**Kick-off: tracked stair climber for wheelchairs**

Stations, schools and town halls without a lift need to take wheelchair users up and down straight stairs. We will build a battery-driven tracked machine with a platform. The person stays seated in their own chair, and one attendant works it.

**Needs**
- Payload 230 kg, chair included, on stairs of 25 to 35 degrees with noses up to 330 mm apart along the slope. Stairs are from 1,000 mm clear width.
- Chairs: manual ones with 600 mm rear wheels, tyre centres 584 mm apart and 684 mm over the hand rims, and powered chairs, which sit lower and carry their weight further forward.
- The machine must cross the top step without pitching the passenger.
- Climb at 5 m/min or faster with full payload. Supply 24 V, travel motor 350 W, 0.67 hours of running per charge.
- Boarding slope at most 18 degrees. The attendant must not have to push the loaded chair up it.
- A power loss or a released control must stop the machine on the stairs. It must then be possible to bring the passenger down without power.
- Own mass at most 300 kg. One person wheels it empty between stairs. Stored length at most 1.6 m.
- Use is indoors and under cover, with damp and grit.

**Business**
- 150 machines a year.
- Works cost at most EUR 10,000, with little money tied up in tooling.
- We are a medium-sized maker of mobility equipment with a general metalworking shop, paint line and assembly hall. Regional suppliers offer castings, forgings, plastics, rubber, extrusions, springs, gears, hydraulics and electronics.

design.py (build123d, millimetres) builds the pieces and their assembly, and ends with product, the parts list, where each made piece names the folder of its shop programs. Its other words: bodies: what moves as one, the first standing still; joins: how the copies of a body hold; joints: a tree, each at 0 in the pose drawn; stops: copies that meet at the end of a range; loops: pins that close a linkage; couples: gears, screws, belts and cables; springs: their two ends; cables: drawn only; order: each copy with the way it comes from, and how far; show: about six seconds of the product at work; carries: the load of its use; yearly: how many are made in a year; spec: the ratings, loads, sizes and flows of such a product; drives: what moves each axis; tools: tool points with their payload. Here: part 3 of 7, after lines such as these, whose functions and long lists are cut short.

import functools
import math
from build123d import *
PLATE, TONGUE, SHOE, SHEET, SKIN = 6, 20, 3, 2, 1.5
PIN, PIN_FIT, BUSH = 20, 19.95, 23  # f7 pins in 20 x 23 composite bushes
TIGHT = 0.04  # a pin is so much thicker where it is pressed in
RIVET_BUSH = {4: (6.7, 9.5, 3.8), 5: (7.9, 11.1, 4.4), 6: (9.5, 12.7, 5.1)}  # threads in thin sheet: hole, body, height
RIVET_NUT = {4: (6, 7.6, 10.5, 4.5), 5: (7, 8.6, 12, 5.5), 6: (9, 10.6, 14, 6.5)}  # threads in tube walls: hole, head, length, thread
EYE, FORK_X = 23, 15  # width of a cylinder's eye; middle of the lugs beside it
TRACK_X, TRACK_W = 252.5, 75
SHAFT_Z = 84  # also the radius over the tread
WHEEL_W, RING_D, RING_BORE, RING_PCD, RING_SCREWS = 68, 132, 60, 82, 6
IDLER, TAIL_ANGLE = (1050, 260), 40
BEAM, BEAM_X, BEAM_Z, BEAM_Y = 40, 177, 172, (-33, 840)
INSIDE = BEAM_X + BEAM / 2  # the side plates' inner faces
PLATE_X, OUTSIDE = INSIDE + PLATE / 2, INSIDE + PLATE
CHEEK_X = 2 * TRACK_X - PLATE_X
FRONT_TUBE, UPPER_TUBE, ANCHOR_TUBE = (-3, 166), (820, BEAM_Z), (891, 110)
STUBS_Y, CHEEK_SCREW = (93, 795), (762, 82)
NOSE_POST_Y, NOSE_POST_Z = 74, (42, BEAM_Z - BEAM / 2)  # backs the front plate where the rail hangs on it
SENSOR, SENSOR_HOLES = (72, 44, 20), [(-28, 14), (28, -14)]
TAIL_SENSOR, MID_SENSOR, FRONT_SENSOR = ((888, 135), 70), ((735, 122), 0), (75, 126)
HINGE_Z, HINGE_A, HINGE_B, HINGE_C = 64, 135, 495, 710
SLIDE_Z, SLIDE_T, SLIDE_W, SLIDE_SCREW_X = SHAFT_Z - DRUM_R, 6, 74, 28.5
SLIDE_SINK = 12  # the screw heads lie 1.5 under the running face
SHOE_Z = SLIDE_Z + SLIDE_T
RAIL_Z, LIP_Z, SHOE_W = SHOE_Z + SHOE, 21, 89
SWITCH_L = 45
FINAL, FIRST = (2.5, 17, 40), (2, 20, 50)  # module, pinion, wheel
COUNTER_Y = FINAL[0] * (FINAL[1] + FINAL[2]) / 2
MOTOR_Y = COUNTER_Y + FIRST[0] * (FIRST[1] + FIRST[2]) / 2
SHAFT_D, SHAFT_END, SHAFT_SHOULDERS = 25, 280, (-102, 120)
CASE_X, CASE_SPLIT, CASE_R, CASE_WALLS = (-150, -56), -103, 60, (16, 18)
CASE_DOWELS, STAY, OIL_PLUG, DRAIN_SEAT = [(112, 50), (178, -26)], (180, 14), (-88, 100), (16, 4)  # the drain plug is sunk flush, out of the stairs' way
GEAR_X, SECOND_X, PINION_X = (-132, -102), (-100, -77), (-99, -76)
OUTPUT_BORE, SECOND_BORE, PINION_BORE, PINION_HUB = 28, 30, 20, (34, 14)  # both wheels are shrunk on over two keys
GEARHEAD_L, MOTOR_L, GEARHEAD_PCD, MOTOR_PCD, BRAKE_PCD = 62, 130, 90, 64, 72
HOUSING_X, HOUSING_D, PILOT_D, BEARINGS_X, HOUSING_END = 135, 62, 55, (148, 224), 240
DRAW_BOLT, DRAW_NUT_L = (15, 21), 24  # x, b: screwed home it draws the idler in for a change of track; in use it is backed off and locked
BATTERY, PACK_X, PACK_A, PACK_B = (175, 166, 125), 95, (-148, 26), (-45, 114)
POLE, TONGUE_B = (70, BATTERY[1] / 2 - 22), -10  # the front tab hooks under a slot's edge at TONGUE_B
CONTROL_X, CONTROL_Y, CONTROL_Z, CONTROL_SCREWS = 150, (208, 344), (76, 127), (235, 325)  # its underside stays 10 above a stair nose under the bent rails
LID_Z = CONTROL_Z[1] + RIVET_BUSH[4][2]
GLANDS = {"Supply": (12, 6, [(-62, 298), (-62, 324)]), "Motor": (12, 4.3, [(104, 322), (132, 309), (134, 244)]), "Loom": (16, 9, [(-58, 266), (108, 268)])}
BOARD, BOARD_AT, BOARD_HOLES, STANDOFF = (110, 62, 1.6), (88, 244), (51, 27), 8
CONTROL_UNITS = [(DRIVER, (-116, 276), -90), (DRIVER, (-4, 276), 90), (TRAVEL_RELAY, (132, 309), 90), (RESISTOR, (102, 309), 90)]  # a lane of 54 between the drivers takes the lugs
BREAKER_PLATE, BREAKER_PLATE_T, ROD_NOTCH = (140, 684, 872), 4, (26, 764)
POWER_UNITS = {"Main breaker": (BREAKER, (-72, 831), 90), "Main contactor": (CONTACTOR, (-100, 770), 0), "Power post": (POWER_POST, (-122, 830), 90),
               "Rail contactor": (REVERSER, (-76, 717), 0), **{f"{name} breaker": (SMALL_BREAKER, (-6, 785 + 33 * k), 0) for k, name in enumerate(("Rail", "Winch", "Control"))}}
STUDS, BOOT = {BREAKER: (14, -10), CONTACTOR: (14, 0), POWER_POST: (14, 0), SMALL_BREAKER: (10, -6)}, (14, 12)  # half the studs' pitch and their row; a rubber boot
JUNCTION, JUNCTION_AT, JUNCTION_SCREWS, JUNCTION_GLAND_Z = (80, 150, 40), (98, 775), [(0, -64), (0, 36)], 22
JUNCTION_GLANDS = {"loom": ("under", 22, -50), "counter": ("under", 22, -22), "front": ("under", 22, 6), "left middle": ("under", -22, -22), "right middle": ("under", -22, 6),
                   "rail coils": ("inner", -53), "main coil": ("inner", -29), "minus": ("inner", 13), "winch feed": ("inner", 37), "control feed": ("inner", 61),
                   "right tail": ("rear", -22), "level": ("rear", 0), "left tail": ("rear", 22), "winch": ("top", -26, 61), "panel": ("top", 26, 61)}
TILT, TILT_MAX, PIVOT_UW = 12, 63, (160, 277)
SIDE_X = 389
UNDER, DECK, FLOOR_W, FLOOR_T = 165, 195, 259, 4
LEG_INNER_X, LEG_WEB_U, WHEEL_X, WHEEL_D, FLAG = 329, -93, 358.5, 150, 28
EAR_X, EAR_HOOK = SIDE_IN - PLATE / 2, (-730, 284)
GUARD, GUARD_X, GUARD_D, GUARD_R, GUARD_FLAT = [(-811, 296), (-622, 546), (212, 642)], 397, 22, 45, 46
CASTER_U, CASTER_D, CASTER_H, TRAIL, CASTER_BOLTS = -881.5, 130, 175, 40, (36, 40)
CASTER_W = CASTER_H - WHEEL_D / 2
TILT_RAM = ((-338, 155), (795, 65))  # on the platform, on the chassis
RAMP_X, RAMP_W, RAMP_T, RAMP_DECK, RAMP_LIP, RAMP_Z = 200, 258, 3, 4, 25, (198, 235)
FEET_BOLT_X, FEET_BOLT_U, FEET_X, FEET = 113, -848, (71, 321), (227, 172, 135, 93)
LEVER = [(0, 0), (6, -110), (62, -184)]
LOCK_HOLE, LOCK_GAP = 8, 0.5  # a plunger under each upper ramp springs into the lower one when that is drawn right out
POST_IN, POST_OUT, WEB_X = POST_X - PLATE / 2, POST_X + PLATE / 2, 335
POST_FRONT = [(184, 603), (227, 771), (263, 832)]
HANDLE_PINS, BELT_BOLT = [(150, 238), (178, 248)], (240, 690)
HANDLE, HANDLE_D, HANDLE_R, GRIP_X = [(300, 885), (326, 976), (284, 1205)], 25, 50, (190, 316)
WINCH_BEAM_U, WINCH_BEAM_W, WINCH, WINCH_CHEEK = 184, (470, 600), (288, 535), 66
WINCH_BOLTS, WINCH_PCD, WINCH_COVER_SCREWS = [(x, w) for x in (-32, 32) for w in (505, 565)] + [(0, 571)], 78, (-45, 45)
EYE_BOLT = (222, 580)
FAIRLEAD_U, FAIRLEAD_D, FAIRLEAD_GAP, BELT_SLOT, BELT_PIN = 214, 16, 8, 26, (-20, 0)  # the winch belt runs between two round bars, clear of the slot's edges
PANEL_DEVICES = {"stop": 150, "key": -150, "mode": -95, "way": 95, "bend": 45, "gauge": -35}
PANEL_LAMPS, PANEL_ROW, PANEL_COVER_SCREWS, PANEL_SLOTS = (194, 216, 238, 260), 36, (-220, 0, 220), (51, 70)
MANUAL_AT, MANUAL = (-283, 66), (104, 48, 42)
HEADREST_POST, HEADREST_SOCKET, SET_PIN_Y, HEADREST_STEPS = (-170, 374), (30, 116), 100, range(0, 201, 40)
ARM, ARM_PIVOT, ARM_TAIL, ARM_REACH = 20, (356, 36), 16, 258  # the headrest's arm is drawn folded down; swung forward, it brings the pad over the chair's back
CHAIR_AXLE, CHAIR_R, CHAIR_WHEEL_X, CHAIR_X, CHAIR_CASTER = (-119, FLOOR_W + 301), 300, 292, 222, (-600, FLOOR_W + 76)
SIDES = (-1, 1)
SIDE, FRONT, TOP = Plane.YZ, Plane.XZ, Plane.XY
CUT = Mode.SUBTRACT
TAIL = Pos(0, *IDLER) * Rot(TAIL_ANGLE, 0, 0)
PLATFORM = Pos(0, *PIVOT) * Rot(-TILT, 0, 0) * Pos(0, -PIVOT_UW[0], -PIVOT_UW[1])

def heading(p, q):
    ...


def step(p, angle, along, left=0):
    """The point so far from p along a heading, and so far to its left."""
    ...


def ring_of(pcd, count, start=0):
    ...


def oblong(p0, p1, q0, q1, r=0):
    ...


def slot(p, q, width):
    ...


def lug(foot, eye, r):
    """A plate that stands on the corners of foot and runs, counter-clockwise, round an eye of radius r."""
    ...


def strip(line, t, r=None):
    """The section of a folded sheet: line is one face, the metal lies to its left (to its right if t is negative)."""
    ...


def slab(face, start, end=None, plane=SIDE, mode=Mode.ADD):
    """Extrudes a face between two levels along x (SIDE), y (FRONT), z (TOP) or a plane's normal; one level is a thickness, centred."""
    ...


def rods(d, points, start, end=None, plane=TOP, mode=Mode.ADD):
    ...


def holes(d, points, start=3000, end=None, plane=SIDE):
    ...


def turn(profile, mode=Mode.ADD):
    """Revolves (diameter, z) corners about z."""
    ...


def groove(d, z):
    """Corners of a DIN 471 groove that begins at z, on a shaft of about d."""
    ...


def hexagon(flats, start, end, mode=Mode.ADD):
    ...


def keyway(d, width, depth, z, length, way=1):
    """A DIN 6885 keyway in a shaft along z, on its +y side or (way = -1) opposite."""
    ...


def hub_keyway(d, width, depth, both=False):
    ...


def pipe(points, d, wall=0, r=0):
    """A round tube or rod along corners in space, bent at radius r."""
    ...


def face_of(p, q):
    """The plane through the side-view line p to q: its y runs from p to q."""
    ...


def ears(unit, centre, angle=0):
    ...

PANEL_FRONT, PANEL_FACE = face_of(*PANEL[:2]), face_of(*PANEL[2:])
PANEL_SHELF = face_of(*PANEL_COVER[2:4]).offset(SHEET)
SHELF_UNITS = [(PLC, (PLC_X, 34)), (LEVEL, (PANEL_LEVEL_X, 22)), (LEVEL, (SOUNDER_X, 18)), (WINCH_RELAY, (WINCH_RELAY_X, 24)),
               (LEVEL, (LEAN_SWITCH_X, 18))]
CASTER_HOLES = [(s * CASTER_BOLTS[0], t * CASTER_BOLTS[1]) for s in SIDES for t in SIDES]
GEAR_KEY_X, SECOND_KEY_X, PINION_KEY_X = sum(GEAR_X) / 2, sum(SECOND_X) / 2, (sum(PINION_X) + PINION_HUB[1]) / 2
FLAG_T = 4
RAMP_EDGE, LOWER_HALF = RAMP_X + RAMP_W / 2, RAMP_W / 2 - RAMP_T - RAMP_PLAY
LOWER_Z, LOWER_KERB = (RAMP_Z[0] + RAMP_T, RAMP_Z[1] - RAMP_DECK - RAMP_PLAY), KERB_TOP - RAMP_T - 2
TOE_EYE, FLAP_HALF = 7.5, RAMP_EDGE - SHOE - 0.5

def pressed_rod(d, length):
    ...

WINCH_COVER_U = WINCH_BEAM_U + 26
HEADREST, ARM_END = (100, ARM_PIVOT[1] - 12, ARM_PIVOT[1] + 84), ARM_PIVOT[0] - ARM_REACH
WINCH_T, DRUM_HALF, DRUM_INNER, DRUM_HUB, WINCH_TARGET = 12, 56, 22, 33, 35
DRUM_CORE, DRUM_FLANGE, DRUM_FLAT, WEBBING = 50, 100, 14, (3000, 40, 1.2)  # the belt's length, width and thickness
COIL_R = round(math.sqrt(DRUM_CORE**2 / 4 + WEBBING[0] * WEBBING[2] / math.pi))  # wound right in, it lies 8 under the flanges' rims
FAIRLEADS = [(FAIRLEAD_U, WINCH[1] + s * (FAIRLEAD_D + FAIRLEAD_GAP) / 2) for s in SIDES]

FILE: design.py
WINCH_FOOT, WINCH_SCREWS = WINCH_BEAM_U + SHOE + WINCH_T, ring_of(WINCH_PCD, 3, 180)


def make_winch_base():
    with BuildPart() as base:
        slab(oblong(-WINCH_CHEEK, WINCH_CHEEK, WINCH[1] - 48, WINCH[1] + 48), WINCH_FOOT - WINCH_T, WINCH_FOOT, FRONT)
        holes(10, WINCH_BOLTS, plane=FRONT)
        slab(slot((-22, WINCH[1]), (22, WINCH[1]), BELT_SLOT), 600, None, FRONT, CUT)
    return base.part


def make_winch_cheek():
    with BuildPart() as cheek:
        slab(oblong(WINCH_FOOT, WINCH[0] + 38, WINCH[1] - 48, WINCH[1] + 48), PLATE)
        slab(slot(WINCH, (WINCH[0] + 80, WINCH[1]), 44.4), 20, mode=CUT)  # the drum goes in from behind
        holes(6, [(WINCH[0] + u, WINCH[1] + w) for u, w in WINCH_SCREWS])
        holes(FAIRLEAD_D, FAIRLEADS)
    return cheek.part


def make_fairlead_bar():
    with BuildPart() as bar:
        pressed_rod(FAIRLEAD_D, 2 * WINCH_CHEEK)
    return bar.part


DRUM_END = WINCH_CHEEK + 9


def make_winch_drum():
    """Its flanges stand 2 beside the belt, whose sewn end loop goes round a pin over a flat of the core, and so lies under the first turn."""
    half, inner = DRUM_HALF, DRUM_INNER
    with BuildPart() as drum:
        turn([(20, -DRUM_END), (28, -DRUM_END), (29.95, 1 - DRUM_END), (29.95, -half), (DRUM_FLANGE, -half), (DRUM_FLANGE, -inner), (DRUM_CORE, -inner),
              (DRUM_CORE, inner), (DRUM_FLANGE, inner), (DRUM_FLANGE, half), (29.95, half), (29.95, DRUM_END - 1), (28, DRUM_END), (14, DRUM_END), (14, DRUM_HUB + 1.1),
              (20, DRUM_HUB)])
        slab(oblong(-DRUM_CORE, -DRUM_FLAT, -DRUM_CORE, DRUM_CORE), -inner, inner, TOP, CUT)
        hub_keyway(14, 5, 2.3)
        holes(12, [(WINCH_TARGET, 0)], -half, 8 - half, TOP)  # the counter's target
        holes(8, [BELT_PIN], plane=TOP)
    return drum.part


def make_winch_bearing_unit():
    """z runs outward from the frame's cheek."""
    with BuildPart() as unit:
        turn([(36, -7.5), (43, -7.5), (44, -7), (44, 0), (92, 0), (92, 9.5), (91, 10), (35, 10), (34, 9.5), (34, -6.5)])
        holes(6.6, [(w, u) for u, w in WINCH_SCREWS], plane=TOP)
        holes(12, [(0, WINCH_TARGET)], plane=TOP)
    return unit.part


def make_winch_cover():
    (low, high), u = WINCH_BEAM_W, WINCH[0] + 56
    with BuildPart() as cover:
        slab(strip([(WINCH_COVER_U - 12, low), (u - 25, low), (u, low + 25), (u, high - 25), (u - 25, high), (WINCH_COVER_U - 12, high)], -SKIN), 2 * WINCH_CHEEK)
        holes(5.5, [(x, WINCH_COVER_U) for x in WINCH_COVER_SCREWS], plane=TOP)
    return cover.part


# ======================================================================== standard parts
HEADS = {"ISO4762": {3: (5.5, 3), 4: (7, 4), 5: (8.5, 5), 6: (10, 6)}, "ISO7380": {4: (7.6, 2.2), 5: (9.5, 2.75), 6: (10.5, 3.3), 8: (14, 4.4)},
         "ISO4017": {6: (10, 4), 8: (13, 5.3), 10: (16, 6.4), 12: (18, 7.5)}, "ISO10642": {4: (8.96, 2.48)}, "TAPPING": {4.2: (8, 3.1)}}


@functools.cache
def make_screw(size):
    kind, thread = size.split()
    d, length = map(float, thread.lstrip("M").split("x"))
    with BuildPart() as screw:
        turn([(0, -length), (0.8 * d, -length), (d, 0.1 * d - length), (d, 0), (0, 0)])
        head, high = HEADS[kind][d] if kind in HEADS else (0, 0)
        if kind == "ISO4017":
            hexagon(head, 0, high)
        elif kind == "ISO4762":
            turn([(0, 0), (head, 0), (head, 0.9 * high), (0.9 * head, high), (0, high)])
        elif kind == "ISO10642":
            turn([(0, -high), (d, -high), (head, 0), (0, 0)])
            high = 0
        elif head:
            turn([(0, 0), (head, 0), (head, 0.15 * high), (0.85 * head, 0.55 * high), (0.5 * head, high), (0, high)])
        if kind != "ISO4017":
            hexagon((0.8 if kind == "ISO4762" else 0.55) * d, high - 0.45 * d, high, CUT)
    return screw.part


LOCKNUTS = {4: (7, 3.2, 5), 5: (8, 4.7, 6.2), 6: (10, 5.2, 7), 8: (13, 6.8, 9.2)}  # flats, height, height over the insert


def make_nut(d, flats, high, collar=0):
    with BuildPart() as nut:
        hexagon(flats, 0, high)
        if collar:
            turn([(0, high), (0.94 * flats, high), (0.8 * flats, collar), (0, collar)])
        holes(d, [(0, 0)], plane=TOP)
    return nut.part


def make_ring(bore, d, high):
    with BuildPart() as ring:
        turn([(bore, 0), (d, 0), (d, high), (bore, high)])
    return ring.part


def make_inner_ring(size):
    return make_ring(*size[:2], size[3])


def make_outer_ring(size):
    return make_ring(size[1] + 0.6, *size[2:])


def make_flanged_bush(bore, d, length, flange):
    wall = (d - bore) / 2
    with BuildPart() as bush:
        turn([(bore, wall - length), (d, wall - length), (d, 0), (flange, 0), (flange, wall), (bore, wall)])
    return bush.part


# groove, thickness, height of the lugs, width, plier holes, gap, width of a lug
DIN471 = {10: (9.6, 1, 3.3, 1.8, 1.5, 2.4, 3), 20: (19, 1.2, 4, 2.6, 2, 3.6, 4), 25: (23.9, 1.2, 4.4, 3, 2, 4.2, 4)}
DIN472 = {42: (44.5, 1.75, 5.9, 4.1, 2.5, 7.1), 47: (49.5, 1.75, 6.4, 4.4, 2.5, 7.3)}


def make_shaft_circlip(size):
    seat, t, high, width, hole, gap, wide = DIN471[size]
    inner, aside = seat / 2, (gap + wide) / 2
    down = math.sqrt((inner + high - hole) ** 2 - aside**2)
    with BuildPart() as ring:
        with BuildSketch() as flat:
            with Locations((0, 0.2 * width)):
                Circle(inner + 0.8 * width)
            with Locations(*[(s * aside, -0.6 * inner) for s in SIDES]):
                Rectangle(wide, inner + high, align=(Align.CENTER, Align.MAX))
            Circle(inner + high, mode=Mode.INTERSECT)
            Circle(inner, mode=CUT)
            Rectangle(gap, inner + 2 * high, align=(Align.CENTER, Align.MAX), mode=CUT)
            fillet(flat.vertices(), 0.15 * width)
            with Locations(*[(s * aside, -down) for s in SIDES]):
                Circle(hole / 2, mode=CUT)
        extrude(amount=t)
    return ring.part


def make_bore_circlip(size):
    seat, t, high, width, hole, gap = DIN472[size]
    outer = seat / 2
    reach, aside = outer - high + hole, gap / 2 + hole
    angle = math.asin(aside / reach)
    with BuildPart() as ring:
        with BuildSketch() as flat:
            Circle(outer + width)
            with Locations((0, -0.2 * width)):
                Circle(outer - 0.8 * width, mode=CUT)
            with Locations(Rot(0, 0, math.degrees(angle)) * Pos(-gap / 4, -outer)):
                Rectangle(2 * hole + gap / 2, 2 * high)
            mirror(about=Plane.YZ)
            Circle(outer, mode=Mode.INTERSECT)
            Rectangle(gap, seat, align=(Align.CENTER, Align.MAX), mode=CUT)
            fillet(flat.vertices(), 0.2 * width)
            with Locations(*[(s * aside, -reach * math.cos(angle)) for s in SIDES]):
                Circle(hole / 2, mode=CUT)
        extrude(amount=t)
    return ring.part


def make_key(width, high, length):
    with BuildPart() as key:
        with BuildSketch():
            SlotOverall(length, width)
        extrude(amount=high)
        chamfer(key.faces().sort_by(Axis.Z)[0].edges() + key.faces().sort_by(Axis.Z)[-1].edges(), 0.3)
    return key.part


def make_dowel(d, length):
    with BuildPart() as dowel:
        turn([(0, 0), (d - 0.8, 0), (d, 0.6), (d, length - 0.6), (d - 0.8, length), (0, length)])
    return dowel.part


def make_shaft_seal():
    with BuildPart() as seal:
        turn([(32, 0), (47, 0), (47, 7), (43, 7), (43, 2), (35, 2), (35, 6), (32, 6), (30, 5), (30, 4.4), (32, 2)])
    return seal.part


def make_oil_plug():
    with BuildPart() as plug:
        turn([(0, -8), (9, -8), (10, -7.5), (10, 0), (14, 0), (14, 3), (0, 3)])
        hexagon(5, -2, 3, CUT)
    return plug.part


def make_screw_plug():
    """Its head is flat: the rear wheel's axle flag passes it as the floor comes down. Its height is"""
    with BuildPart() as plug:
        turn([(0, -8), (7, -8), (8, -7.5), (8, 0), (17, 0), (17, 2.5, 2), (0, 2.5)])
    return plug.part


def make_o_ring(bore, cord):
    with BuildPart() as ring:
        Torus((bore + cord) / 2, cord / 2)
    return ring.part


def make_stud(d, length):
    with BuildPart() as stud:
        turn([(0, 0), (d, 0), (d, length - 0.1 * d), (0.8 * d, length), (0, length)])
    return stud.part


def make_clinch_pin(d, length):
    """Its knurled head sinks flush into the sheet, and is drawn as a tight seat"""
    with BuildPart() as pin:
        turn([(0, 0), (d + 2 * TIGHT, 0), (d + 2 * TIGHT, SHOE - 0.3), (d, SHOE), (d, length - 0.1 * d), (0.8 * d, length), (0, length)])
    return pin.part


def make_eye_bolt():
    with BuildPart() as bolt:
        turn([(0, -13), (8, -13), (8, 0), (20, 0), (17, 6), (0, 6)])
        with Locations(Pos(0, 0, 18) * Rot(0, 90, 0)):
            Torus(14, 4)
    return bolt.part


def make_star_knob(stud):
    with BuildPart() as knob:
        turn([(0, -stud), (6, -stud), (6, 0), (14, 0), (14, 10), (30, 12), (30, 20, 3), (0, 20)])
        holes(10, ring_of(36, 6), 10, 21, TOP)
    return knob.part


INDEX_PLUNGER_D = 12  # body's thread
INDEX_PLUNGER_PITCH = 1.5  # thread pitch, fine
INDEX_PLUNGER_PIN = 6  # pin diameter, hardened, -0.02 to -0.05
INDEX_PLUNGER_TRAVEL = 6  # the pin stands out by, and draws back by
INDEX_PLUNGER_THREAD = 20  # thread length under the hexagon
INDEX_PLUNGER_AF = 14  # hexagon across flats
INDEX_PLUNGER_HEX = 7  # hexagon height
INDEX_PLUNGER_KNOB = 25  # knob diameter
INDEX_PLUNGER_KNOBH = 24  # knob height


def make_index_plunger_body():
    with BuildPart() as body:
        Cylinder(INDEX_PLUNGER_D / 2, INDEX_PLUNGER_THREAD, align=(Align.CENTER, Align.CENTER, Align.MAX))
        chamfer(body.edges().group_by(Axis.Z)[0], 0.6 * INDEX_PLUNGER_PITCH)
        with BuildSketch():
            RegularPolygon(INDEX_PLUNGER_AF / 2, 6, major_radius=False)
        extrude(amount=INDEX_PLUNGER_HEX)
        Cylinder(INDEX_PLUNGER_PIN / 2 + 0.03, 4 * INDEX_PLUNGER_THREAD, mode=Mode.SUBTRACT)
    return body.part


def make_index_plunger_plunger():
    low, r = INDEX_PLUNGER_HEX + 0.3, INDEX_PLUNGER_KNOB / 2  # the knob's underside
    with BuildPart() as plunger:
        with Locations((0, 0, -INDEX_PLUNGER_THREAD - INDEX_PLUNGER_TRAVEL)):
            Cylinder(INDEX_PLUNGER_PIN / 2, INDEX_PLUNGER_THREAD + INDEX_PLUNGER_TRAVEL + low + 1, align=(Align.CENTER, Align.CENTER, Align.MIN))
        chamfer(plunger.edges().group_by(Axis.Z)[0], 0.08 * INDEX_PLUNGER_PIN)
        with BuildSketch(Plane.XZ):
            with BuildLine():
                neck = Spline((0.62 * r, low), (0.94 * r, low + 0.55 * INDEX_PLUNGER_KNOBH), tangents=((-0.1, 1), (1, 0.9)))
                rim = ThreePointArc(neck @ 1, (r, low + 0.65 * INDEX_PLUNGER_KNOBH), (0.93 * r, low + 0.76 * INDEX_PLUNGER_KNOBH))
                crown = Spline(rim @ 1, (0, low + INDEX_PLUNGER_KNOBH), tangents=((-0.6, 0.5), (-1, 0)))
                Polyline(crown @ 1, (0, low), neck @ 0)
            make_face()
        revolve(axis=Axis.Z)
    return plunger.part


def make_buffer():
    with BuildPart() as buffer:
        turn([(0, -18), (6, -18), (6, 0), (30, 0), (26, 36, 3), (0, 36)])
    return buffer.part


def make_grommet(hole, bore, panel):
    lip = 1.15 * hole
    with BuildPart() as grommet:
        turn([(bore, -2.5), (hole, -2.5), (lip, -0.5), (lip, 0), (hole, 0), (hole, panel), (hole + 6, panel), (hole + 6, panel + 2.5), (bore, panel + 2.5)])
    return grommet.part


def make_rivet_bush(d, sheet=SHEET, closed=False):
    """Its spigot fills the sheet under z = 0."""
    hole, body, high = RIVET_BUSH[d]
    with BuildPart() as bush:
        turn([(d, -sheet), (hole, -sheet), (hole, 0), (body, 0), (body, high - 0.5), (body - 1, high), *([(0, high), (0, high - 1), (d, high - 1)] if closed else [(d, high)])])
    return bush.part


GLAND = {12: (15, 22), 16: (19, 25)}  # flats, height


def make_gland(d, bore):
    """Drawn tightened on its cable."""
    flats, high = GLAND[d]
    with BuildPart() as gland:
        turn([(0, -8), (d - 1.5, -8), (d, -7.2), (d, high / 4), (flats, high / 4), (flats, high, 4), (0, high)])
        hexagon(flats + 0.2, 0, 3.5)
        hexagon(flats + 0.2, high / 3, 2 * high / 3)
        holes(bore, [(0, 0)], plane=TOP)
    return gland.part


def make_rivet_nut(d):
    """Flush with the wall at z = 0, and drawn before its neck is folded."""
    hole, head, length, threaded = RIVET_NUT[d]
    with BuildPart() as nut:
        turn([(d + 0.7, 0), (head, 0), (hole, (hole - head) / 2), (hole, 0.4 - length), (hole - 0.8, -length), (d, -length), (d, threaded - length),
            (d + 0.7, threaded - length)])
    return nut.part


def make_loom_clip():
    """Its adhesive back lies on x = 0."""
    with BuildPart() as clip:
        slab([(0, -16), (0, 18.5), (-7.5, 18.5, 2), (-13, 8, 2), (-13, -16, 2)], 16, None, FRONT)
        slab([(-1.2, -14.8), (-1.2, 17.3), (-6.8, 17.3, 1), (-11.8, 7.7, 1), (-11.8, -14.8, 1)], 16, None, FRONT, CUT)
    return clip.part


def make_tube_plug(w, h, wall):
    """The tube ends at z = 0. The ribs that grip it are drawn pressed flat"""
    with BuildPart() as plug:
        slab(oblong(-w / 2, w / 2, -h / 2, h / 2, 2 * wall), 0, 3, TOP)
        slab(oblong(wall - w / 2, w / 2 - wall, wall - h / 2, h / 2 - wall, wall), -12, 0, TOP)
        slab(oblong(wall + 2 - w / 2, w / 2 - wall - 2, wall + 2 - h / 2, h / 2 - wall - 2, 1), -12, 0, TOP, CUT)
    return plug.part


def make_wear_tape():
    """Its front edge is bevelled, and lifts the ramp's end on to it."""
    high = RAMP_Z[0] - DECK
    with BuildPart() as tape:
        slab([(-20, 0), (20, 0), (20, high), (-10, high), (-20, high - 2)], RAMP_W)
    return tape.part


# ======================================================================== bought units
MOTOR_X = (CASE_X[1] + GEARHEAD_L, CASE_X[1] + GEARHEAD_L + MOTOR_L)
TIE_BOLTS, BRAKE_SCREWS, BRAKE_L = ring_of(MOTOR_PCD, 2), ring_of(BRAKE_PCD, 3, 90), 36
BRAKE_LEVER_X, LEVER_R, LEVER_STOP = MOTOR_X[1] + 13, 80, (36, 48)


def flatted(d, start, end, mode=Mode.ADD):
    with BuildSketch() as section:
        Circle(d / 2)
        with Locations((0, d - 1)):
            Rectangle(d, d, mode=CUT)
    slab(section.sketch, start, end, TOP, mode)


def make_gearhead_case():
    x, end = CASE_X[1], MOTOR_X[0]
    with BuildPart() as case:
        turn([(25.1, x - 3), (49.95, x - 3), (49.95, x), (104, x), (104, x + 8), (75, x + 8), (75, end), (24.1, end), (24.1, x + 26.2), (44.1, x + 26.2), (44.1, x + 5.8),
            (25.1, x + 5.8)])
        holes(5.5, ring_of(GEARHEAD_PCD, 4, 45), plane=TOP)
        holes(5, TIE_BOLTS, end - 13, end, TOP)
    return case.part


def make_gearhead_output():
    x, start, end = CASE_X[1], PINION_X[0], PINION_X[1] + PINION_HUB[1]
    with BuildPart() as shaft:
        turn([(0, start - 3.5), (PINION_BORE, start - 3.5), *groove(PINION_BORE, start - 1.3), (PINION_BORE, end), (25, end), (25, x + 6), (44, x + 6), (44, x + 26),
              (0, x + 26)])
        keyway(PINION_BORE, 6, 3.5, PINION_KEY_X, 32)
    return shaft.part


def make_gearhead_input():
    with BuildPart() as sun:
        rods(24, [(0, 0)], CASE_X[1] + 26.5, MOTOR_X[0] - 0.2)
        flatted(11, MOTOR_X[0] - 21, MOTOR_X[0], CUT)
    return sun.part


def make_motor_stator():
    start, end = MOTOR_X
    with BuildPart() as stator:
        turn([(11.1, start), (86, start), (86, start + 14), (84, start + 14), (84, end - 26), (86, end - 26), (86, end), (11.1, end), (11.1, end - 14.8),
            (53, end - 14.8), (53, start + 14.8), (11.1, start + 14.8)])
        holes(5.5, TIE_BOLTS, plane=TOP)
        holes(9, TIE_BOLTS, end - 10, end, TOP)
        holes(4, BRAKE_SCREWS, end - 12, end, TOP)
    return stator.part

def make_motor_rotor():
    start, end = MOTOR_X
    with BuildPart() as rotor:
        turn([(0, start - 20), (11, start - 20), (11, start + 15), (52, start + 15), (52, end - 15), (11, end - 15), (11, end + 20), (0, end + 20)])
        for span in ((start - 20, start), (end, end + 20)):
            slab(oblong(-6, 6, 4.5, 6), *span, TOP, CUT)
    return rotor.part


def make_brake_body():
    x = MOTOR_X[1]
    with BuildPart() as body:
        turn([(26, x + 6.2), (87, x + 6.2), (87, x + 11), (84, x + 11), (84, x + 11.5), (87, x + 11.5), (87, x + BRAKE_L), (26, x + BRAKE_L)])
        rods(8, BRAKE_SCREWS, x, x + 7)
        slab([(-30, 22), (-LEVER_R - 5, LEVER_STOP[0]), (-LEVER_R - 5, LEVER_STOP[1]), (-10, 41)], BRAKE_LEVER_X + 2.5, BRAKE_LEVER_X + 5.5, TOP)
        rods(10, [(-LEVER_R, BRAKE_LEVER_X)], *LEVER_STOP, FRONT)  # the seat of the Bowden cable's sheath
        holes(4.3, BRAKE_SCREWS, plane=TOP)
    return body.part


def make_brake_lever():
    """The hand release: turned by 20 degrees, its ring lifts the armature on ball ramps, and it springs back"""
    with BuildPart() as lever:
        rods(95, [(0, 0)], BRAKE_LEVER_X - 1.5, BRAKE_LEVER_X + 1.5)
        slab(slot((0, 0), (-LEVER_R, 0), 12), BRAKE_LEVER_X - 1.5, BRAKE_LEVER_X + 1.5, TOP)
        holes(87, [(0, 0)], plane=TOP)
    return lever.part


def make_brake_disc():
    x = MOTOR_X[1]
    with BuildPart() as disc:
        turn([(0, x + 0.1), (60, x + 0.1), (60, x + 6.1), (24, x + 6.1), (24, x + 18), (0, x + 18)])
        flatted(11, x - 1, x + 20, CUT)
    return disc.part


COUNTER_SCREW_X = SHAFT_SHOULDERS[1] + 11


def make_counter_wheel():
    x = SHAFT_SHOULDERS[1]
    with BuildPart() as wheel:
        turn([(SHAFT_D, x), (60, x), (60, x + 4.3), (42, x + 4.3), (42, x + 18), (31, x + 18), (31, BEARINGS_X[0]), (SHAFT_D, BEARINGS_X[0])])
        holes(6.4, ring_of(56.2, 18), x - 1, x + 5, TOP)
        holes(6, [(0, COUNTER_SCREW_X)], 0, 30, FRONT)
    return wheel.part


TILT_RAM_AT = (tuple((PLATFORM * Pos(0, *TILT_RAM[0])).position)[1:], TILT_RAM[1])
# barrel: outside diameter, length; rod: diameter, length from its eye
RAIL_CYLINDER, TILT_CYLINDER = (48, 200, 20, 255), (50, 395, 25, 392)
PORTS_X, PORT_Y, PORT_Z, PORT_L = (54, 82), 220, 17, 44


def ram_eye(way):
    slab(lug([(32 * way, -14 * way), (32 * way, 14 * way)], (0, 0), 18), EYE)
    holes(PIN, [(0, 0)])


def ram_barrel(d, length, rod, _):
    ram_eye(1)
    rods(d, [(0, 0)], 30, length, FRONT)
    holes(rod + 0.1, [(0, 0)], 40, length, FRONT)


def make_rail_cylinder():
    with BuildPart() as barrel:
        slab(oblong(-66, 80, -20, 20, 4), 34, 66, FRONT)  # pump and check valves
        ram_barrel(*RAIL_CYLINDER)
        rods(54, [(56, 0)], 66, 170, FRONT)  # motor
        rods(40, [(-46, 0)], 66, 160, FRONT)  # tank
    return barrel.part


def make_tilt_cylinder():
    with BuildPart() as barrel:
        slab([(0, 15), (0, -22), (45, -58), (96, -58), (96, -2), (45, 4)], 220, 260, FRONT)  # pump and check valves
        ram_barrel(*TILT_CYLINDER)
        rods(72, [(68, -32)], 105, 220, FRONT)  # motor
        rods(64, [(68, -32)], 260, 360, FRONT)  # tank
        slab(oblong(42, 96, -4, 28), PORT_Y, 260, FRONT)  # ports of the lowering valve and the pressure sensor
    return barrel.part


def make_port_stub(d):
    """A cartridge in a port of the pump block"""
    with BuildPart() as stub:
        hexagon(d, 0, 8)
        turn([(0, 8), (d - 1, 8), (d - 1, PORT_L - 10), (10, PORT_L - 8), (10, PORT_L), (0, PORT_L)])
    return stub.part


def make_piston_rod(size):
    with BuildPart() as rod:
        ram_eye(-1)
        rods(size[2], [(0, 0)], -size[3], -27, FRONT)
    return rod.part


def spring_eye(way):
    slab(lug([(17 * way, -4 * way), (17 * way, 4 * way)], (0, 0), 9), 8)
    holes(10.1, [(0, 0)])


def make_gas_spring_tube():
    with BuildPart() as tube:
        spring_eye(1)
        rods(22, [(0, 0)], 16, 108, FRONT)
        holes(10.1, [(0, 0)], 24, 108, FRONT)
    return tube.part


def make_gas_spring_rod():
    with BuildPart() as rod:
        spring_eye(-1)
        rods(10, [(0, 0)], -90, -15, FRONT)
    return rod.part


def make_wheel_hub():
    with BuildPart() as hub:
        side = [(PIN + 0.1, 26.5), (44, 26.5), (48, 8), (100, 6), (108, 19), (120, 19)]
        turn([(d, -z) for d, z in side] + side[::-1])
    return hub.part


def make_tyre(bore, d, width):
    with BuildPart() as tyre:
        turn([(bore, -width / 2), (d, -width / 2, 8), (d, width / 2, 8), (bore, width / 2)])
    return tyre.part


CASTER_AXLE = (TRAIL, CASTER_D / 2 - CASTER_H)


def make_caster_plate():
    with BuildPart() as plate:
        slab(oblong(-48, 48, -52, 52, 8), -4, 0, TOP)
        turn([(0, -4), (66, -4), (72, -10), (72, -15), (20, -15), (20, -24), (34, -24), (34, -27), (0, -27)])
        holes(9, CASTER_HOLES, plane=TOP)
    return plate.part


def make_caster_fork():
    with BuildPart() as fork:
        turn([(20.1, -15.1), (76, -15.1), (78, -23.9), (20.1, -23.9)])
        for s in SIDES:
            slab(lug([(34, -20), (-30, -20), (-24, -50)], CASTER_AXLE, 14), s * 23, s * 27)
        rods(12, [CASTER_AXLE], 60, None, SIDE)
        for s in SIDES:
            slab([step(CASTER_AXLE, 60 * k, 10) for k in range(6)], s * 27, s * 33)
    return fork.part


def make_caster_hub():
    with BuildPart() as hub:
        side = [(12.1, 22.5), (34, 22.5), (38, 8), (80, 6), (86, 17), (96, 17)]
        turn([(d, -z) for d, z in side] + side[::-1])
    return hub.part


def make_eared_unit(size):
    """An electrical unit on a base with two ears, with its terminals along one side."""
    length, width, high = size
    with BuildPart() as unit:
        slab(oblong(-length / 2, length / 2, -width / 2, width / 2, 2), 0, 4, TOP)
        slab(oblong(11 - length / 2, length / 2 - 11, -width / 2, width / 2, 2), 4, high, TOP)
        slab(oblong(14 - length / 2, length / 2 - 14, width / 2 - 8, width), high - 6, high, TOP, CUT)
        holes(4.5, ears(size, (0, 0)), plane=TOP)
    return unit.part


def make_stud_unit(size, button=False):
    """A sealed unit on a base with two ears: two studs under rubber boots, and a breaker's reset button."""
    (length, width, high), (half, row) = size, STUDS[size]
    with BuildPart() as unit:
        slab(oblong(-length / 2, length / 2, -width / 2, width / 2, 2), 0, 4, TOP)
        slab(oblong(11 - length / 2, length / 2 - 11, -width / 2, width / 2, 2), 4, high, TOP)
        rods(BOOT[0], [(s * half, row) for s in SIDES], high, high + BOOT[1])
        if button:
            rods(width / 4, [(0, 0.3 * width)], high, high + 8)
        holes(4.5, ears(size, (0, 0)), plane=TOP)
    return unit.part


JUNCTION_GLAND_L = 16


def junction_gland(face, p, q=0):
    """A gland's seat on the terminal box; z points out of it."""
    width, length, high = JUNCTION
    return {"under": upward(p, q, 0, -1), "top": upward(p, q, high), "inner": across(-width / 2, p, JUNCTION_GLAND_Z, -1), "rear": along(p, length / 2, JUNCTION_GLAND_Z)}[face]


def make_terminal_box():
    width, length, high = JUNCTION
    with BuildPart() as box:
        slab(oblong(-width / 2, width / 2, -length / 2, length / 2, 5), 0, high, TOP)
        for name, seat in JUNCTION_GLANDS.items():
            d, plane = 19 if name in ("loom", "panel") else 15, Plane(junction_gland(*seat))
            slab(ring_of(d + 3, 6), 0, 4, plane)
            rods(d, [(0, 0)], 4, JUNCTION_GLAND_L, plane)
        holes(10, JUNCTION_SCREWS, 4, high, TOP)  # wells outside the seal
        holes(4.5, JUNCTION_SCREWS, plane=TOP)
    return box.part


RELEASE_L = 70


def make_release_handle():
    """Its sleeve stands in the winch beam under z = 0, and takes the Bowden cable."""
    with BuildPart() as handle:
        turn([(0, -RELEASE_L), (8, -RELEASE_L), (8, -18), (12, -16), (12, 0), (6, 0), (6, 30), (0, 30)])
        hexagon(17, 0, 4)
        slab(oblong(-32, 32, 26, 42, 6), 14, None, FRONT)
    return handle.part


def make_manual_box():
    length, width, high = MANUAL
    with BuildPart() as box:
        slab(oblong(-length / 2, length / 2, -12, 12, 4), 0, 4, TOP)
        slab(oblong(11 - length / 2, length / 2 - 11, -width / 2, width / 2, 5), 0, high, TOP)
        rods(9, [(x, y) for x in (8, 26) for y in (-10, 10)], high, high + 5)  # travel, lift and their fast switches
        holes(4.5, ears(MANUAL, (0, 0)), plane=TOP)
    return box.part


def make_manual_plug():
    with BuildPart() as plug:
        turn([(0, 0), (20, 0), (20, 12), (14, 16), (10, 26), (0, 26)])
    return plug.part


def make_stair_sensor():
    length, width, thick = SENSOR
    with BuildPart() as sensor:
        slab(oblong(-length / 2, length / 2, -width / 2, width / 2, 4), thick)
        holes(12, [(0, -9), (0, 9)], -width / 2, 1.5 - width / 2, TOP)  # lenses
        holes(4.5, SENSOR_HOLES)
    return sensor.part


def make_proximity_switch(reach):
    """With its rear nut, which is set so that the face stands reach beyond z = 0."""
    with BuildPart() as switch:
        rods(12, [(0, 0)], -reach, SWITCH_L - reach)
        hexagon(17, 0, 4)
    return switch.part


def make_panel_device(head):
    """A 22 mm panel device; head is its outline in front of the panel."""
    with BuildPart() as device:
        turn([(0, -14), (22, -14), (22, 0), *head])
        if head is SELECTOR:
            slab(oblong(-3, 3, -12, 12, 2), 12, 26, TOP)
        if head is KEY_SWITCH:
            slab([(-4, 14), (4, 14), (11, 26, 4), (11, 40, 6), (-11, 40, 6), (-11, 26, 4)], SHEET)
    return device.part


MUSHROOM = [(29.5, 0), (29.5, 11), (20, 11), (20, 20), (40, 22), (40, 34, 5), (0, 39)]
SELECTOR, KEY_SWITCH, BUTTON = [(29.5, 0), (29.5, 10), (25, 12), (0, 12)], [(29.5, 0), (29.5, 10), (20, 14), (0, 14)], [(29.5, 0), (29.5, 10), (23, 10), (23, 13), (0, 13)]
GAUGE, SOCKET = [(44, 0), (44, 6), (40, 8), (38, 6), (0, 6)], [(28, 0), (28, 6), (16, 6), (16, -8), (0, -8)]


def make_contact_block():
    with BuildPart() as block:
        rods(29, [(0, 0)], -8, 0)
        slab(oblong(-14, 14, -14, 14, 2), -43, -8, TOP)
        holes(22, [(0, 0)], -14, 0, TOP)
    return block.part


def make_power_plug():
    with BuildPart() as plug:
        turn([(0, -8), (16, -8), (16, 6), (26, 6), (26, 20), (14, 30), (0, 30)])
    return plug.part


def make_lamp():
    with BuildPart() as lamp:
        turn([(0, -22), (10, -22), (10, 0), (14, 0), (14, 2), (8, 4), (0, 4)])
    return lamp.part


def make_run_switch():
    with BuildPart() as switch:
        turn([(0, -22), (HANDLE_D - 3.4, -22), (HANDLE_D - 3.4, 0), (28, 0), (28, 4), (16, 4), (16, 7), (0, 7)])
    return switch.part


def make_grip():
    bore, length = HANDLE_D - 0.8, GRIP_X[1] - GRIP_X[0] - 4
    with BuildPart() as grip:
        turn([(bore, 0), (30, 0), (32, 70), (29, length), (bore, length)])
    return grip.part


def make_lever_grip():
    p, q = LEVER[1:]
    with BuildPart() as grip:
        slab([step(q, heading(p, q), *c) + (3,) for c in ((-64, -11), (13, -13), (13, 13), (-64, 11))], 18)
        slab(slot(p, q, 17), FLAG_T, mode=CUT)
    return grip.part


def make_battery():
    x, a, b = BATTERY
    poles = [(s * POLE[0], POLE[1]) for s in SIDES]
    with BuildPart() as battery:
        slab(oblong(-x / 2, x / 2, -a / 2, a / 2, 4), 0, b, TOP)
        rods(12, poles, b, b + 5)
        holes(5, poles, b - 4, b + 5, TOP)
    return battery.part


def make_pack_fuse():
    """The fuse on the plus pole; the terminal on the minus pole has the same outside."""
    with BuildPart() as fuse:
        slab(oblong(-9, 9, -9, 9, 2), 0, 8, TOP)
        rods(5, [(0, 0)], -7, 0)
        hexagon(8, 8, 10)
    return fuse.part


def make_pole_guard():
    with BuildPart() as guard:
        slab(oblong(-20, 20, -20, 20, 3), -2, 0, TOP)
    return guard.part


def make_headrest_pad():
    with BuildPart() as pad:
        slab(oblong(-HEADREST[0] - 6, HEADREST[0] + 6, HEADREST[1] - 6, HEADREST[2] + 6, 25), ARM_END - SHOE - 48, ARM_END - SHOE, FRONT)
        fillet(pad.faces().sort_by(Axis.Y)[0].edges(), 15)
    return pad.part


WINCH_FACE = WINCH_CHEEK + 10


def make_winch_motor():
    x = WINCH_FACE
    with BuildPart() as motor:
        turn([(14.1, x), (92, x), (92, x + 9), (60, x + 9), (60, x + 70), (64, x + 70), (64, x + 190, 6), (0, x + 190), (0, x + 30.2), (24.1, x + 30.2), (24.1, x + 9.8),
            (14.1, x + 9.8)])
        holes(6.6, [(w, u) for u, w in WINCH_SCREWS], plane=TOP)
    return motor.part


WINCH_KEY_X = 55


def make_winch_shaft():
    start = WINCH_FACE - 40
    with BuildPart() as shaft:
        turn([(0, start), (13, start), (14, start + 0.5), (14, WINCH_FACE + 10), (24, WINCH_FACE + 10), (24, WINCH_FACE + 30), (0, WINCH_FACE + 30)])
        keyway(14, 5, 3, WINCH_KEY_X, 32)
    return shaft.part


def make_winch_belt():
    _, width, t = WEBBING
    with BuildPart() as belt:
        turn([(DRUM_CORE, -width / 2), (2 * COIL_R, -width / 2), (2 * COIL_R, width / 2), (DRUM_CORE, width / 2)])
        rods(8 + 2 * t, [BELT_PIN], width)
        slab(slot(BELT_PIN, (BELT_PIN[0], 16), 2 * t), width, None, TOP)
        holes(8, [BELT_PIN], plane=TOP)
    return belt.part


def make_winch_hook():
    """The hook on the belt's end, with a plastic stopper whose nose plugs into the beam's slot."""
    with BuildPart() as hook:
        slab(oblong(-40, 40, -18, 18, 6), 0, 12, TOP)
        slab(slot((-22, 0), (22, 0), BELT_SLOT), -SHOE, 0, TOP)
        slab(oblong(-21, 21, -1, 1), -SHOE, 7, TOP, CUT)  # the belt is sewn in here
        with BuildLine() as path:
            FilletPolyline((0, 0, 10), (0, 0, 23), (-16, 0, 39), (-16, 0, 62), (16, 0, 62), (16, 0, 40), radius=12)
        with BuildSketch(TOP.offset(10)):
            Circle(4)
        sweep(path=path.wire())
    return hook.part


RETRACTOR_X, BUCKLE_X, BELT_Y = 315, (325, 255), (20, 68)


def make_seat_belt():
    """The retractor, with the belt wound in, inside the left post. This and the next two are drawn about the bolts: y runs up the post, z forward."""
    with BuildPart() as belt:
        slab(oblong(BELT_Y[0] - 8, BELT_Y[1] + 8, -19, 27, 8), RETRACTOR_X, POST_IN)
        slab(slot((0, 0), (BELT_Y[0], 0), 26), POST_IN - SHOE, POST_IN)
        slab(oblong(*BELT_Y, 27, 40), RETRACTOR_X + 6, RETRACTOR_X + 8)
        holes(9, [(0, 0)])
    return belt.part


def make_belt_tongue():
    middle = sum(BELT_Y) / 2
    with BuildPart() as tongue:
        slab(oblong(BELT_Y[0] - 4, BELT_Y[1] + 4, 40, 62, 5), RETRACTOR_X + 2, RETRACTOR_X + 12)
        slab(oblong(middle - 13, middle + 13, 55, 95, 5), RETRACTOR_X + 5.5, RETRACTOR_X + 8.5)
        slab(oblong(middle - 6, middle + 6, 74, 87, 2), 1000, mode=CUT)
    return tongue.part


def make_belt_buckle():
    """With its switch, on a stiff stalk from the right post."""
    with BuildPart() as buckle:
        slab(slot((0, 0), (BELT_Y[1], 0), 26), -POST_IN, SHOE - POST_IN)
        slab(oblong(*BELT_Y, -1.5, 1.5), -POST_IN, -BUCKLE_X[0])
        slab(oblong(BELT_Y[0] - 4, BELT_Y[1] + 4, -11, 11, 5), -BUCKLE_X[0], -BUCKLE_X[1])
        holes(9, [(0, 0)])
    return buckle.part


HOOK_SPAN, HOOK_LIP, HOOK_WIRE, STRAP_X = 47, 11, 7, 391.5


def make_strap_hook():
    """A wire hook, open toward +x: one bar lies on the x axis, the other at y = HOOK_SPAN."""
    with BuildPart() as hook:
        with BuildLine() as path:
            FilletPolyline((21, HOOK_LIP), (21, 0), (-21, 0), (-21, HOOK_SPAN), (21, HOOK_SPAN), (21, HOOK_SPAN - HOOK_LIP), radius=8)
        with BuildSketch(FRONT.offset(-HOOK_LIP)):
            with Locations((21, 0)):
                Circle(HOOK_WIRE / 2)
        sweep(path=path.wire())
    return hook.part


GUARD_SLOPE = heading(*GUARD[1:])
STRAP_TOP = step(GUARD[1], GUARD_SLOPE, 215, (GUARD_D + HOOK_WIRE) / 2)
STRAP_END = step(STRAP_TOP, GUARD_SLOPE - 90, HOOK_SPAN)
STRAP_SLOPE = heading(EAR_HOOK, STRAP_END)
STRAP_FOOT = step(EAR_HOOK, STRAP_SLOPE, 8 - HOOK_WIRE / 2)
FRONT_STRAP_L = math.dist(STRAP_FOOT, STRAP_END) - HOOK_SPAN
TIE_EYE_U, TIE_CHAIR_U = WINCH_BEAM_U - 28 + HOOK_WIRE / 2, CHAIR_AXLE[0] - 11 - HOOK_WIRE / 2
TIE_W = EYE_BOLT[1]
REAR_STRAP_L = TIE_EYE_U - TIE_CHAIR_U - 2 * HOOK_SPAN


def make_strap(length):
    """25 mm webbing along y with a loop at each end, and the loose end that leaves the buckle."""
    with BuildPart() as strap:
        slab(oblong(0, length, -1, 1), 25)
        rods(HOOK_WIRE + 4, [(0, 0), (length, 0)], 25, None, SIDE)
        slab(slot((0.6 * length, -1), (0.6 * length - 95, -62), 2), 25)
        holes(HOOK_WIRE, [(0, 0), (length, 0)])
    return strap.part


def make_strap_buckle():
    with BuildPart() as buckle:
        slab(oblong(0, 42, -6, 9, 3), 32)
        slab(oblong(-1, 43, -1, 1), 25, mode=CUT)
    return buckle.part


# ======================================================================== the wheelchair
CHAIR_BACK = [(CHAIR_AXLE[0], 400), (CHAIR_AXLE[0], 620), (-19, 1129), (160, 1112)]
CHAIR_SEAT = [(-109, 672), (-552, 697), (-661, 395)]
CHAIR_ARM = [(-68, 880), (-473, 885), (-556, 520), (-556, 440)]
CHAIR_FOOT, CHAIR_BRAKE = [(-648, 396), (-770, 446)], [(-425, 665), (-350, 835)]


def make_chair_frame():
    with BuildPart() as frame:
        for s in SIDES:
            x = s * CHAIR_X
            for line, d, r in ((CHAIR_BACK, 22, 40), (CHAIR_SEAT, 20, 35), (CHAIR_ARM, 18, 40), ([(CHAIR_AXLE[0], 420), (-556, 470)], 16, 0)):
                pipe([(x, *p) for p in line], d, r=r)
            rods(38, [(x, CHAIR_ARM[-1][0])], 424, 520)
            slab(oblong(CHAIR_CASTER[0] - 10, CHAIR_ARM[-1][0] + 22, 419, 425), x - 20, x + 20)
            for t in SIDES:
                slab(lug([(CHAIR_ARM[-1][0] + 22, 420), (CHAIR_ARM[-1][0] - 22, 420)], CHAIR_CASTER, 12), x + t * 16, x + t * 20)
            rods(8, [CHAIR_CASTER], x - 20, x + 20, SIDE)
            rods(12, [CHAIR_AXLE], x, s * (CHAIR_WHEEL_X + 30), SIDE)
            pipe([(x, -330 + 7 * s, 444), (-0.92 * x, -330 + 7 * s, 655), (-x, -330 + 7 * s, 684)], 15, r=12)
    return frame.part


def make_chair_wheel():
    rim = CHAIR_R - 28
    with BuildPart() as wheel:
        turn([(12, -28), (50, -28), (50, -22), (30, -20), (30, 20), (50, 22), (50, 28), (12, 28)])
        turn([(2 * rim - 26, -5), (2 * rim, -10), (2 * rim, 10), (2 * rim - 26, 5)])
        turn([(2 * rim - 32, 34, 7), (2 * rim, 34, 7), (2 * rim, 50, 7), (2 * rim - 32, 50, 7)])  # hand rim
        rods(5, ring_of(2 * rim - 14, 6, 7), 0, 40)
        for k, (p, q) in enumerate(zip(ring_of(40, 24, 20), ring_of(2 * rim - 16, 24, 3))):
            pipe([(*p, 25 * (-1) ** k), (*q, 0)], 2.4)
    return wheel.part


def make_chair_tyre():
    rim = CHAIR_R - 28
    with BuildPart() as tyre:
        turn([(2 * rim, -14, 4), (2 * CHAIR_R, -14, 13), (2 * CHAIR_R, 14, 13), (2 * rim, 14, 4)])
    return tyre.part


def make_chair_caster():
    with BuildPart() as caster:
        turn([(8, -15), (30, -15), (34, -5), (112, -5), (116, -13), (150, -13, 10), (150, 13, 10), (116, 13), (112, 5), (34, 5), (30, 15), (8, 15)])
        holes(34, ring_of(74, 4), plane=TOP)
    return caster.part


def make_chair_cloth(line, span, half, sag):
    """Cloth that sags between the two side tubes along a line of the frame."""
    plane = Plane((0, *line[0]), x_dir=(1, 0, 0), z_dir=(0, *step((0, 0), heading(*line), 1)))
    with BuildPart() as cloth:
        with BuildSketch() as section:
            with BuildLine():
                for h in (-3, 3):
                    ThreePointArc((-half, h), (0, h + sag), (half, h))
                for s in SIDES:
                    Line((s * half, -3), (s * half, 3))
            make_face()
        slab(section.sketch, *span, plane)
    return cloth.part


def make_chair_footplate():
    with BuildPart() as plate:
        slab(oblong(-92, 92, -12, math.dist(*CHAIR_FOOT), 14), -12, 4, face_of(*CHAIR_FOOT))
    return plate.part


def make_chair_brake():
    with BuildPart() as brake:
        slab(oblong(-450, -395, 655, 698, 6), 36)
        pipe([(0, *p) for p in CHAIR_BRAKE], 8)
    return brake.part


def make_chair_hand_brake():
    """The attendant's lever, clamped on the push handle: y runs along the handle."""
    with BuildPart() as brake:
        rods(30, [(0, 0)], 48, 66, FRONT)
        slab([(48, -8), (46, -32, 5), (110, -44, 30), (205, -52, 2), (205, -46, 2), (112, -35, 30), (68, -22), (66, -8)], 12)
        holes(22, [(0, 0)], 40, 70, FRONT)
    return brake.part


def make_chair_brake_knob():
    with BuildPart() as knob:
        turn([(0, 0), (11, 0), (20, 36, 5), (0, 38)])
    return knob.part


def make_chair_arm_pad():
    with BuildPart() as pad:
        slab(oblong(-22, 22, 30, 330, 15), -31, -9, face_of(*CHAIR_ARM[:2]))
    return pad.part


def make_chair_side_guard():
    with BuildPart() as guard:
        slab([(-135, 700, 8), (-519, 720, 8), (-496, 820, 8), (-118, 800, 8)], 3)
    return guard.part


# ======================================================================== places
def across(x, y, z, way=1):
    """A place whose z points along the machine's x."""
    return Pos(x, y, z) * Rot(0, 90 * way, 0)


def along(x, y, z, way=1):
    return Pos(x, y, z) * Rot(-90 * way, 0, 0)


def upward(x, y, z, way=1):
    return Pos(x, y, z) * Rot(90 - 90 * way, 0, 0)


def pair(x, y=0, z=0):
    """The passenger's right (-x) first, then the left."""
    return [Pos(s * x, y, z) for s in SIDES]


def outward(x, y, z):
    return [across(s * x, y, z, s) for s in SIDES]


def inward(x, y, z):
    return [across(s * x, y, z, -s) for s in SIDES]


def aimed(p, q, x=0):
    return Pos(x, *p) * Rot(heading(p, q), 0, 0)


def on(frame, places):
    return [frame * p for p in places]


def on_each(places, z):
    return [p * Pos(0, 0, z) for p in places]


def opening(places, way):
    """Hooks turned so that they open outward (way = 1) or inward."""
    return [p * Rot(0, 180 * (p.position.X * way < 0), 0) for p in places]


def in_keyway(shaft, floor, z):
    return shaft * along(0, floor, z) * Rot(0, 0, 90)


def ring_places(wheels):
    return [p * upward(0, 0, t * WHEEL_W / 2, t) for p in wheels for t in SIDES]


def ring_screws(wheels):
    return [p * Pos(*spot, 3) for p in ring_places(wheels) for spot in ring_of(RING_PCD, RING_SCREWS)]


def slide_screws(spots, sole=SHOE_Z):
    return [upward(s * TRACK_X + x, y, sole - SLIDE_T + (SLIDE_SINK - HEADS["ISO10642"][4][0]) / 2, -1) for s in SIDES for x, y in spots]


def slide_nuts(spots, sole=SHOE_Z):
    return [upward(s * TRACK_X + x, y, sole + SHOE) for s in SIDES for x, y in spots]


def glands(*names):
    return [Pos(*p, LID_Z + SHEET) for name in names for p in GLANDS[name][2]]


def gland_nuts(*names):
    return [p * upward(0, 0, -SHEET, -1) for p in glands(*names)]


def draw_bolts(a):
    return [TAIL * along(s * TRACK_X + DRAW_BOLT[0], a, DRAW_BOLT[1], -1) for s in SIDES]


def panel(*names):
    return [PANEL_FACE.location * Pos(PANEL_DEVICES[name], PANEL_ROW) for name in names]


def shelf(k):
    return [PANEL_SHELF.location * Pos(*SHELF_UNITS[k][1])]


FORK_OUT, FRAME_W, LEVER_X = FORK_X + PLATE / 2, (UNDER + DECK) / 2, RAMP_EDGE + 3.9
COUNTER_PHASE = 270 % (360 / FINAL[1]) - 180 / FINAL[1]  # a gap faces the output gear's tooth
PINION_PHASE = 270 - 180 / FIRST[1] - ((COUNTER_PHASE - 90) % (360 / FIRST[2])) * FIRST[2] / FIRST[1]
SHAFT, MOTOR = across(0, 0, SHAFT_Z), across(0, MOTOR_Y, SHAFT_Z)
COUNTER, PINION = across(0, COUNTER_Y, SHAFT_Z) * Rot(0, 0, COUNTER_PHASE), MOTOR * Rot(0, 0, PINION_PHASE)
SPROCKETS, IDLERS, PACKS = outward(TRACK_X, 0, SHAFT_Z), outward(TRACK_X, *IDLER), on(TAIL, pair(PACK_X))
CASE_FLOOR, UPPER_UNDER = Pos(0, 0, CONTROL_Z[0] + SHEET), upward(0, UPPER_TUBE[0], BEAM_Z - BEAM / 2, -1)
PLATE_TOP = BEAM_Z + BEAM / 2 + BREAKER_PLATE_T
BOARD_SEAT, JUNCTION_SEAT = CASE_FLOOR * Pos(*BOARD_AT), Pos(*JUNCTION_AT, PLATE_TOP)
CONTROL_SEATS = [CASE_FLOOR * Pos(*p) * Rot(0, 0, angle) for _, p, angle in CONTROL_UNITS]
POWER_SEATS = {name: Pos(*p, PLATE_TOP) * Rot(0, 0, angle) for name, (_, p, angle) in POWER_UNITS.items()}
BATTERIES = [p * Pos(0, sum(PACK_A) / 2, PACK_B[0] + SKIN) for p in PACKS]
OIL_PORTS = [upward(*OIL_PLUG, SHAFT_Z + s * CASE_R + DRAIN_SEAT[1] * (s < 0), s) for s in SIDES]
# each stair sensor, and the side of it that its screws come from
SENSORS = [*[(Pos(s * (CHEEK_X + (PLATE + SENSOR[2]) / 2), *TAIL_SENSOR[0]) * Rot(TAIL_SENSOR[1], 0, 0), s) for s in SIDES],
           *[(Pos(s * (INSIDE - SENSOR[2] / 2), *MID_SENSOR[0]), -s) for s in SIDES],
           (Pos(FRONT_SENSOR[0], FRONT_TUBE[0] + 30 + PLATE + SENSOR[2] / 2, FRONT_SENSOR[1]) * Rot(0, 0, -90), -1)]
AXLE_PINS = [p * Rot(0, 0, 90 * s) for s, p in zip(SIDES, outward(LEG_INNER_X - PLATE / 2, 0, 0))]
PIVOT_PINS, CASTER, DRUM = inward(SIDE_X + PLATE / 2, *PIVOT_UW), Pos(0, CASTER_U, CASTER_W), across(0, *WINCH)
MANUAL_SEAT, HEADREST_SEAT = PANEL_FRONT.location * Pos(*MANUAL_AT) * Rot(0, 0, 90), PANEL_FRONT.location * Pos(0, 0, 15)
SET_PIN = HEADREST_SEAT * across(15, SET_PIN_Y, 0)
HEADREST_ARM, BELT_SEAT = HEADREST_SEAT * Pos(0, *ARM_PIVOT), aimed(BELT_BOLT, step(BELT_BOLT, heading(*POST_FRONT[:2]), 1))
TOE_LOCKS = [upward(s * RAMP_X, FEET_BOLT_U, LOWER_Z[0] - LOCK_GAP - INDEX_PLUNGER_THREAD, -1) for s in SIDES]
FLAP_X, HOOK_SLEEVE_L = FLAP_HALF - SHOE - 0.5, 14  # the inner end of the flap's sleeves
FRONT_STRAPS = [p * Rot(STRAP_SLOPE, 0, 0) for p in pair(STRAP_X, *step(STRAP_FOOT, STRAP_SLOPE, HOOK_SPAN))]
REAR_STRAPS = pair(EYE_BOLT[0], TIE_CHAIR_U + HOOK_SPAN, TIE_W)

CHASSIS_AT = {
    # drive frame
    "Side beam": pair(BEAM_X, 0, BEAM_Z),
    "Nose post": pair(BEAM_X, NOSE_POST_Y),
    "Front tube": [Pos(0, *FRONT_TUBE)],
    "Upper tube": [Pos(0, *UPPER_TUBE)],
    "Anchor tube": [Pos(0, *ANCHOR_TUBE)],
    "Front plate": pair(PLATE_X),
    "Tower plate": pair(PLATE_X),
    "Outer cheek": pair(CHEEK_X),
    "Rail stub": [p for y in STUBS_Y for p in pair(TRACK_X, y, RAIL_Z + 25)],
    "Nose tongue": pair(TRACK_X, HINGE_A, HINGE_Z),
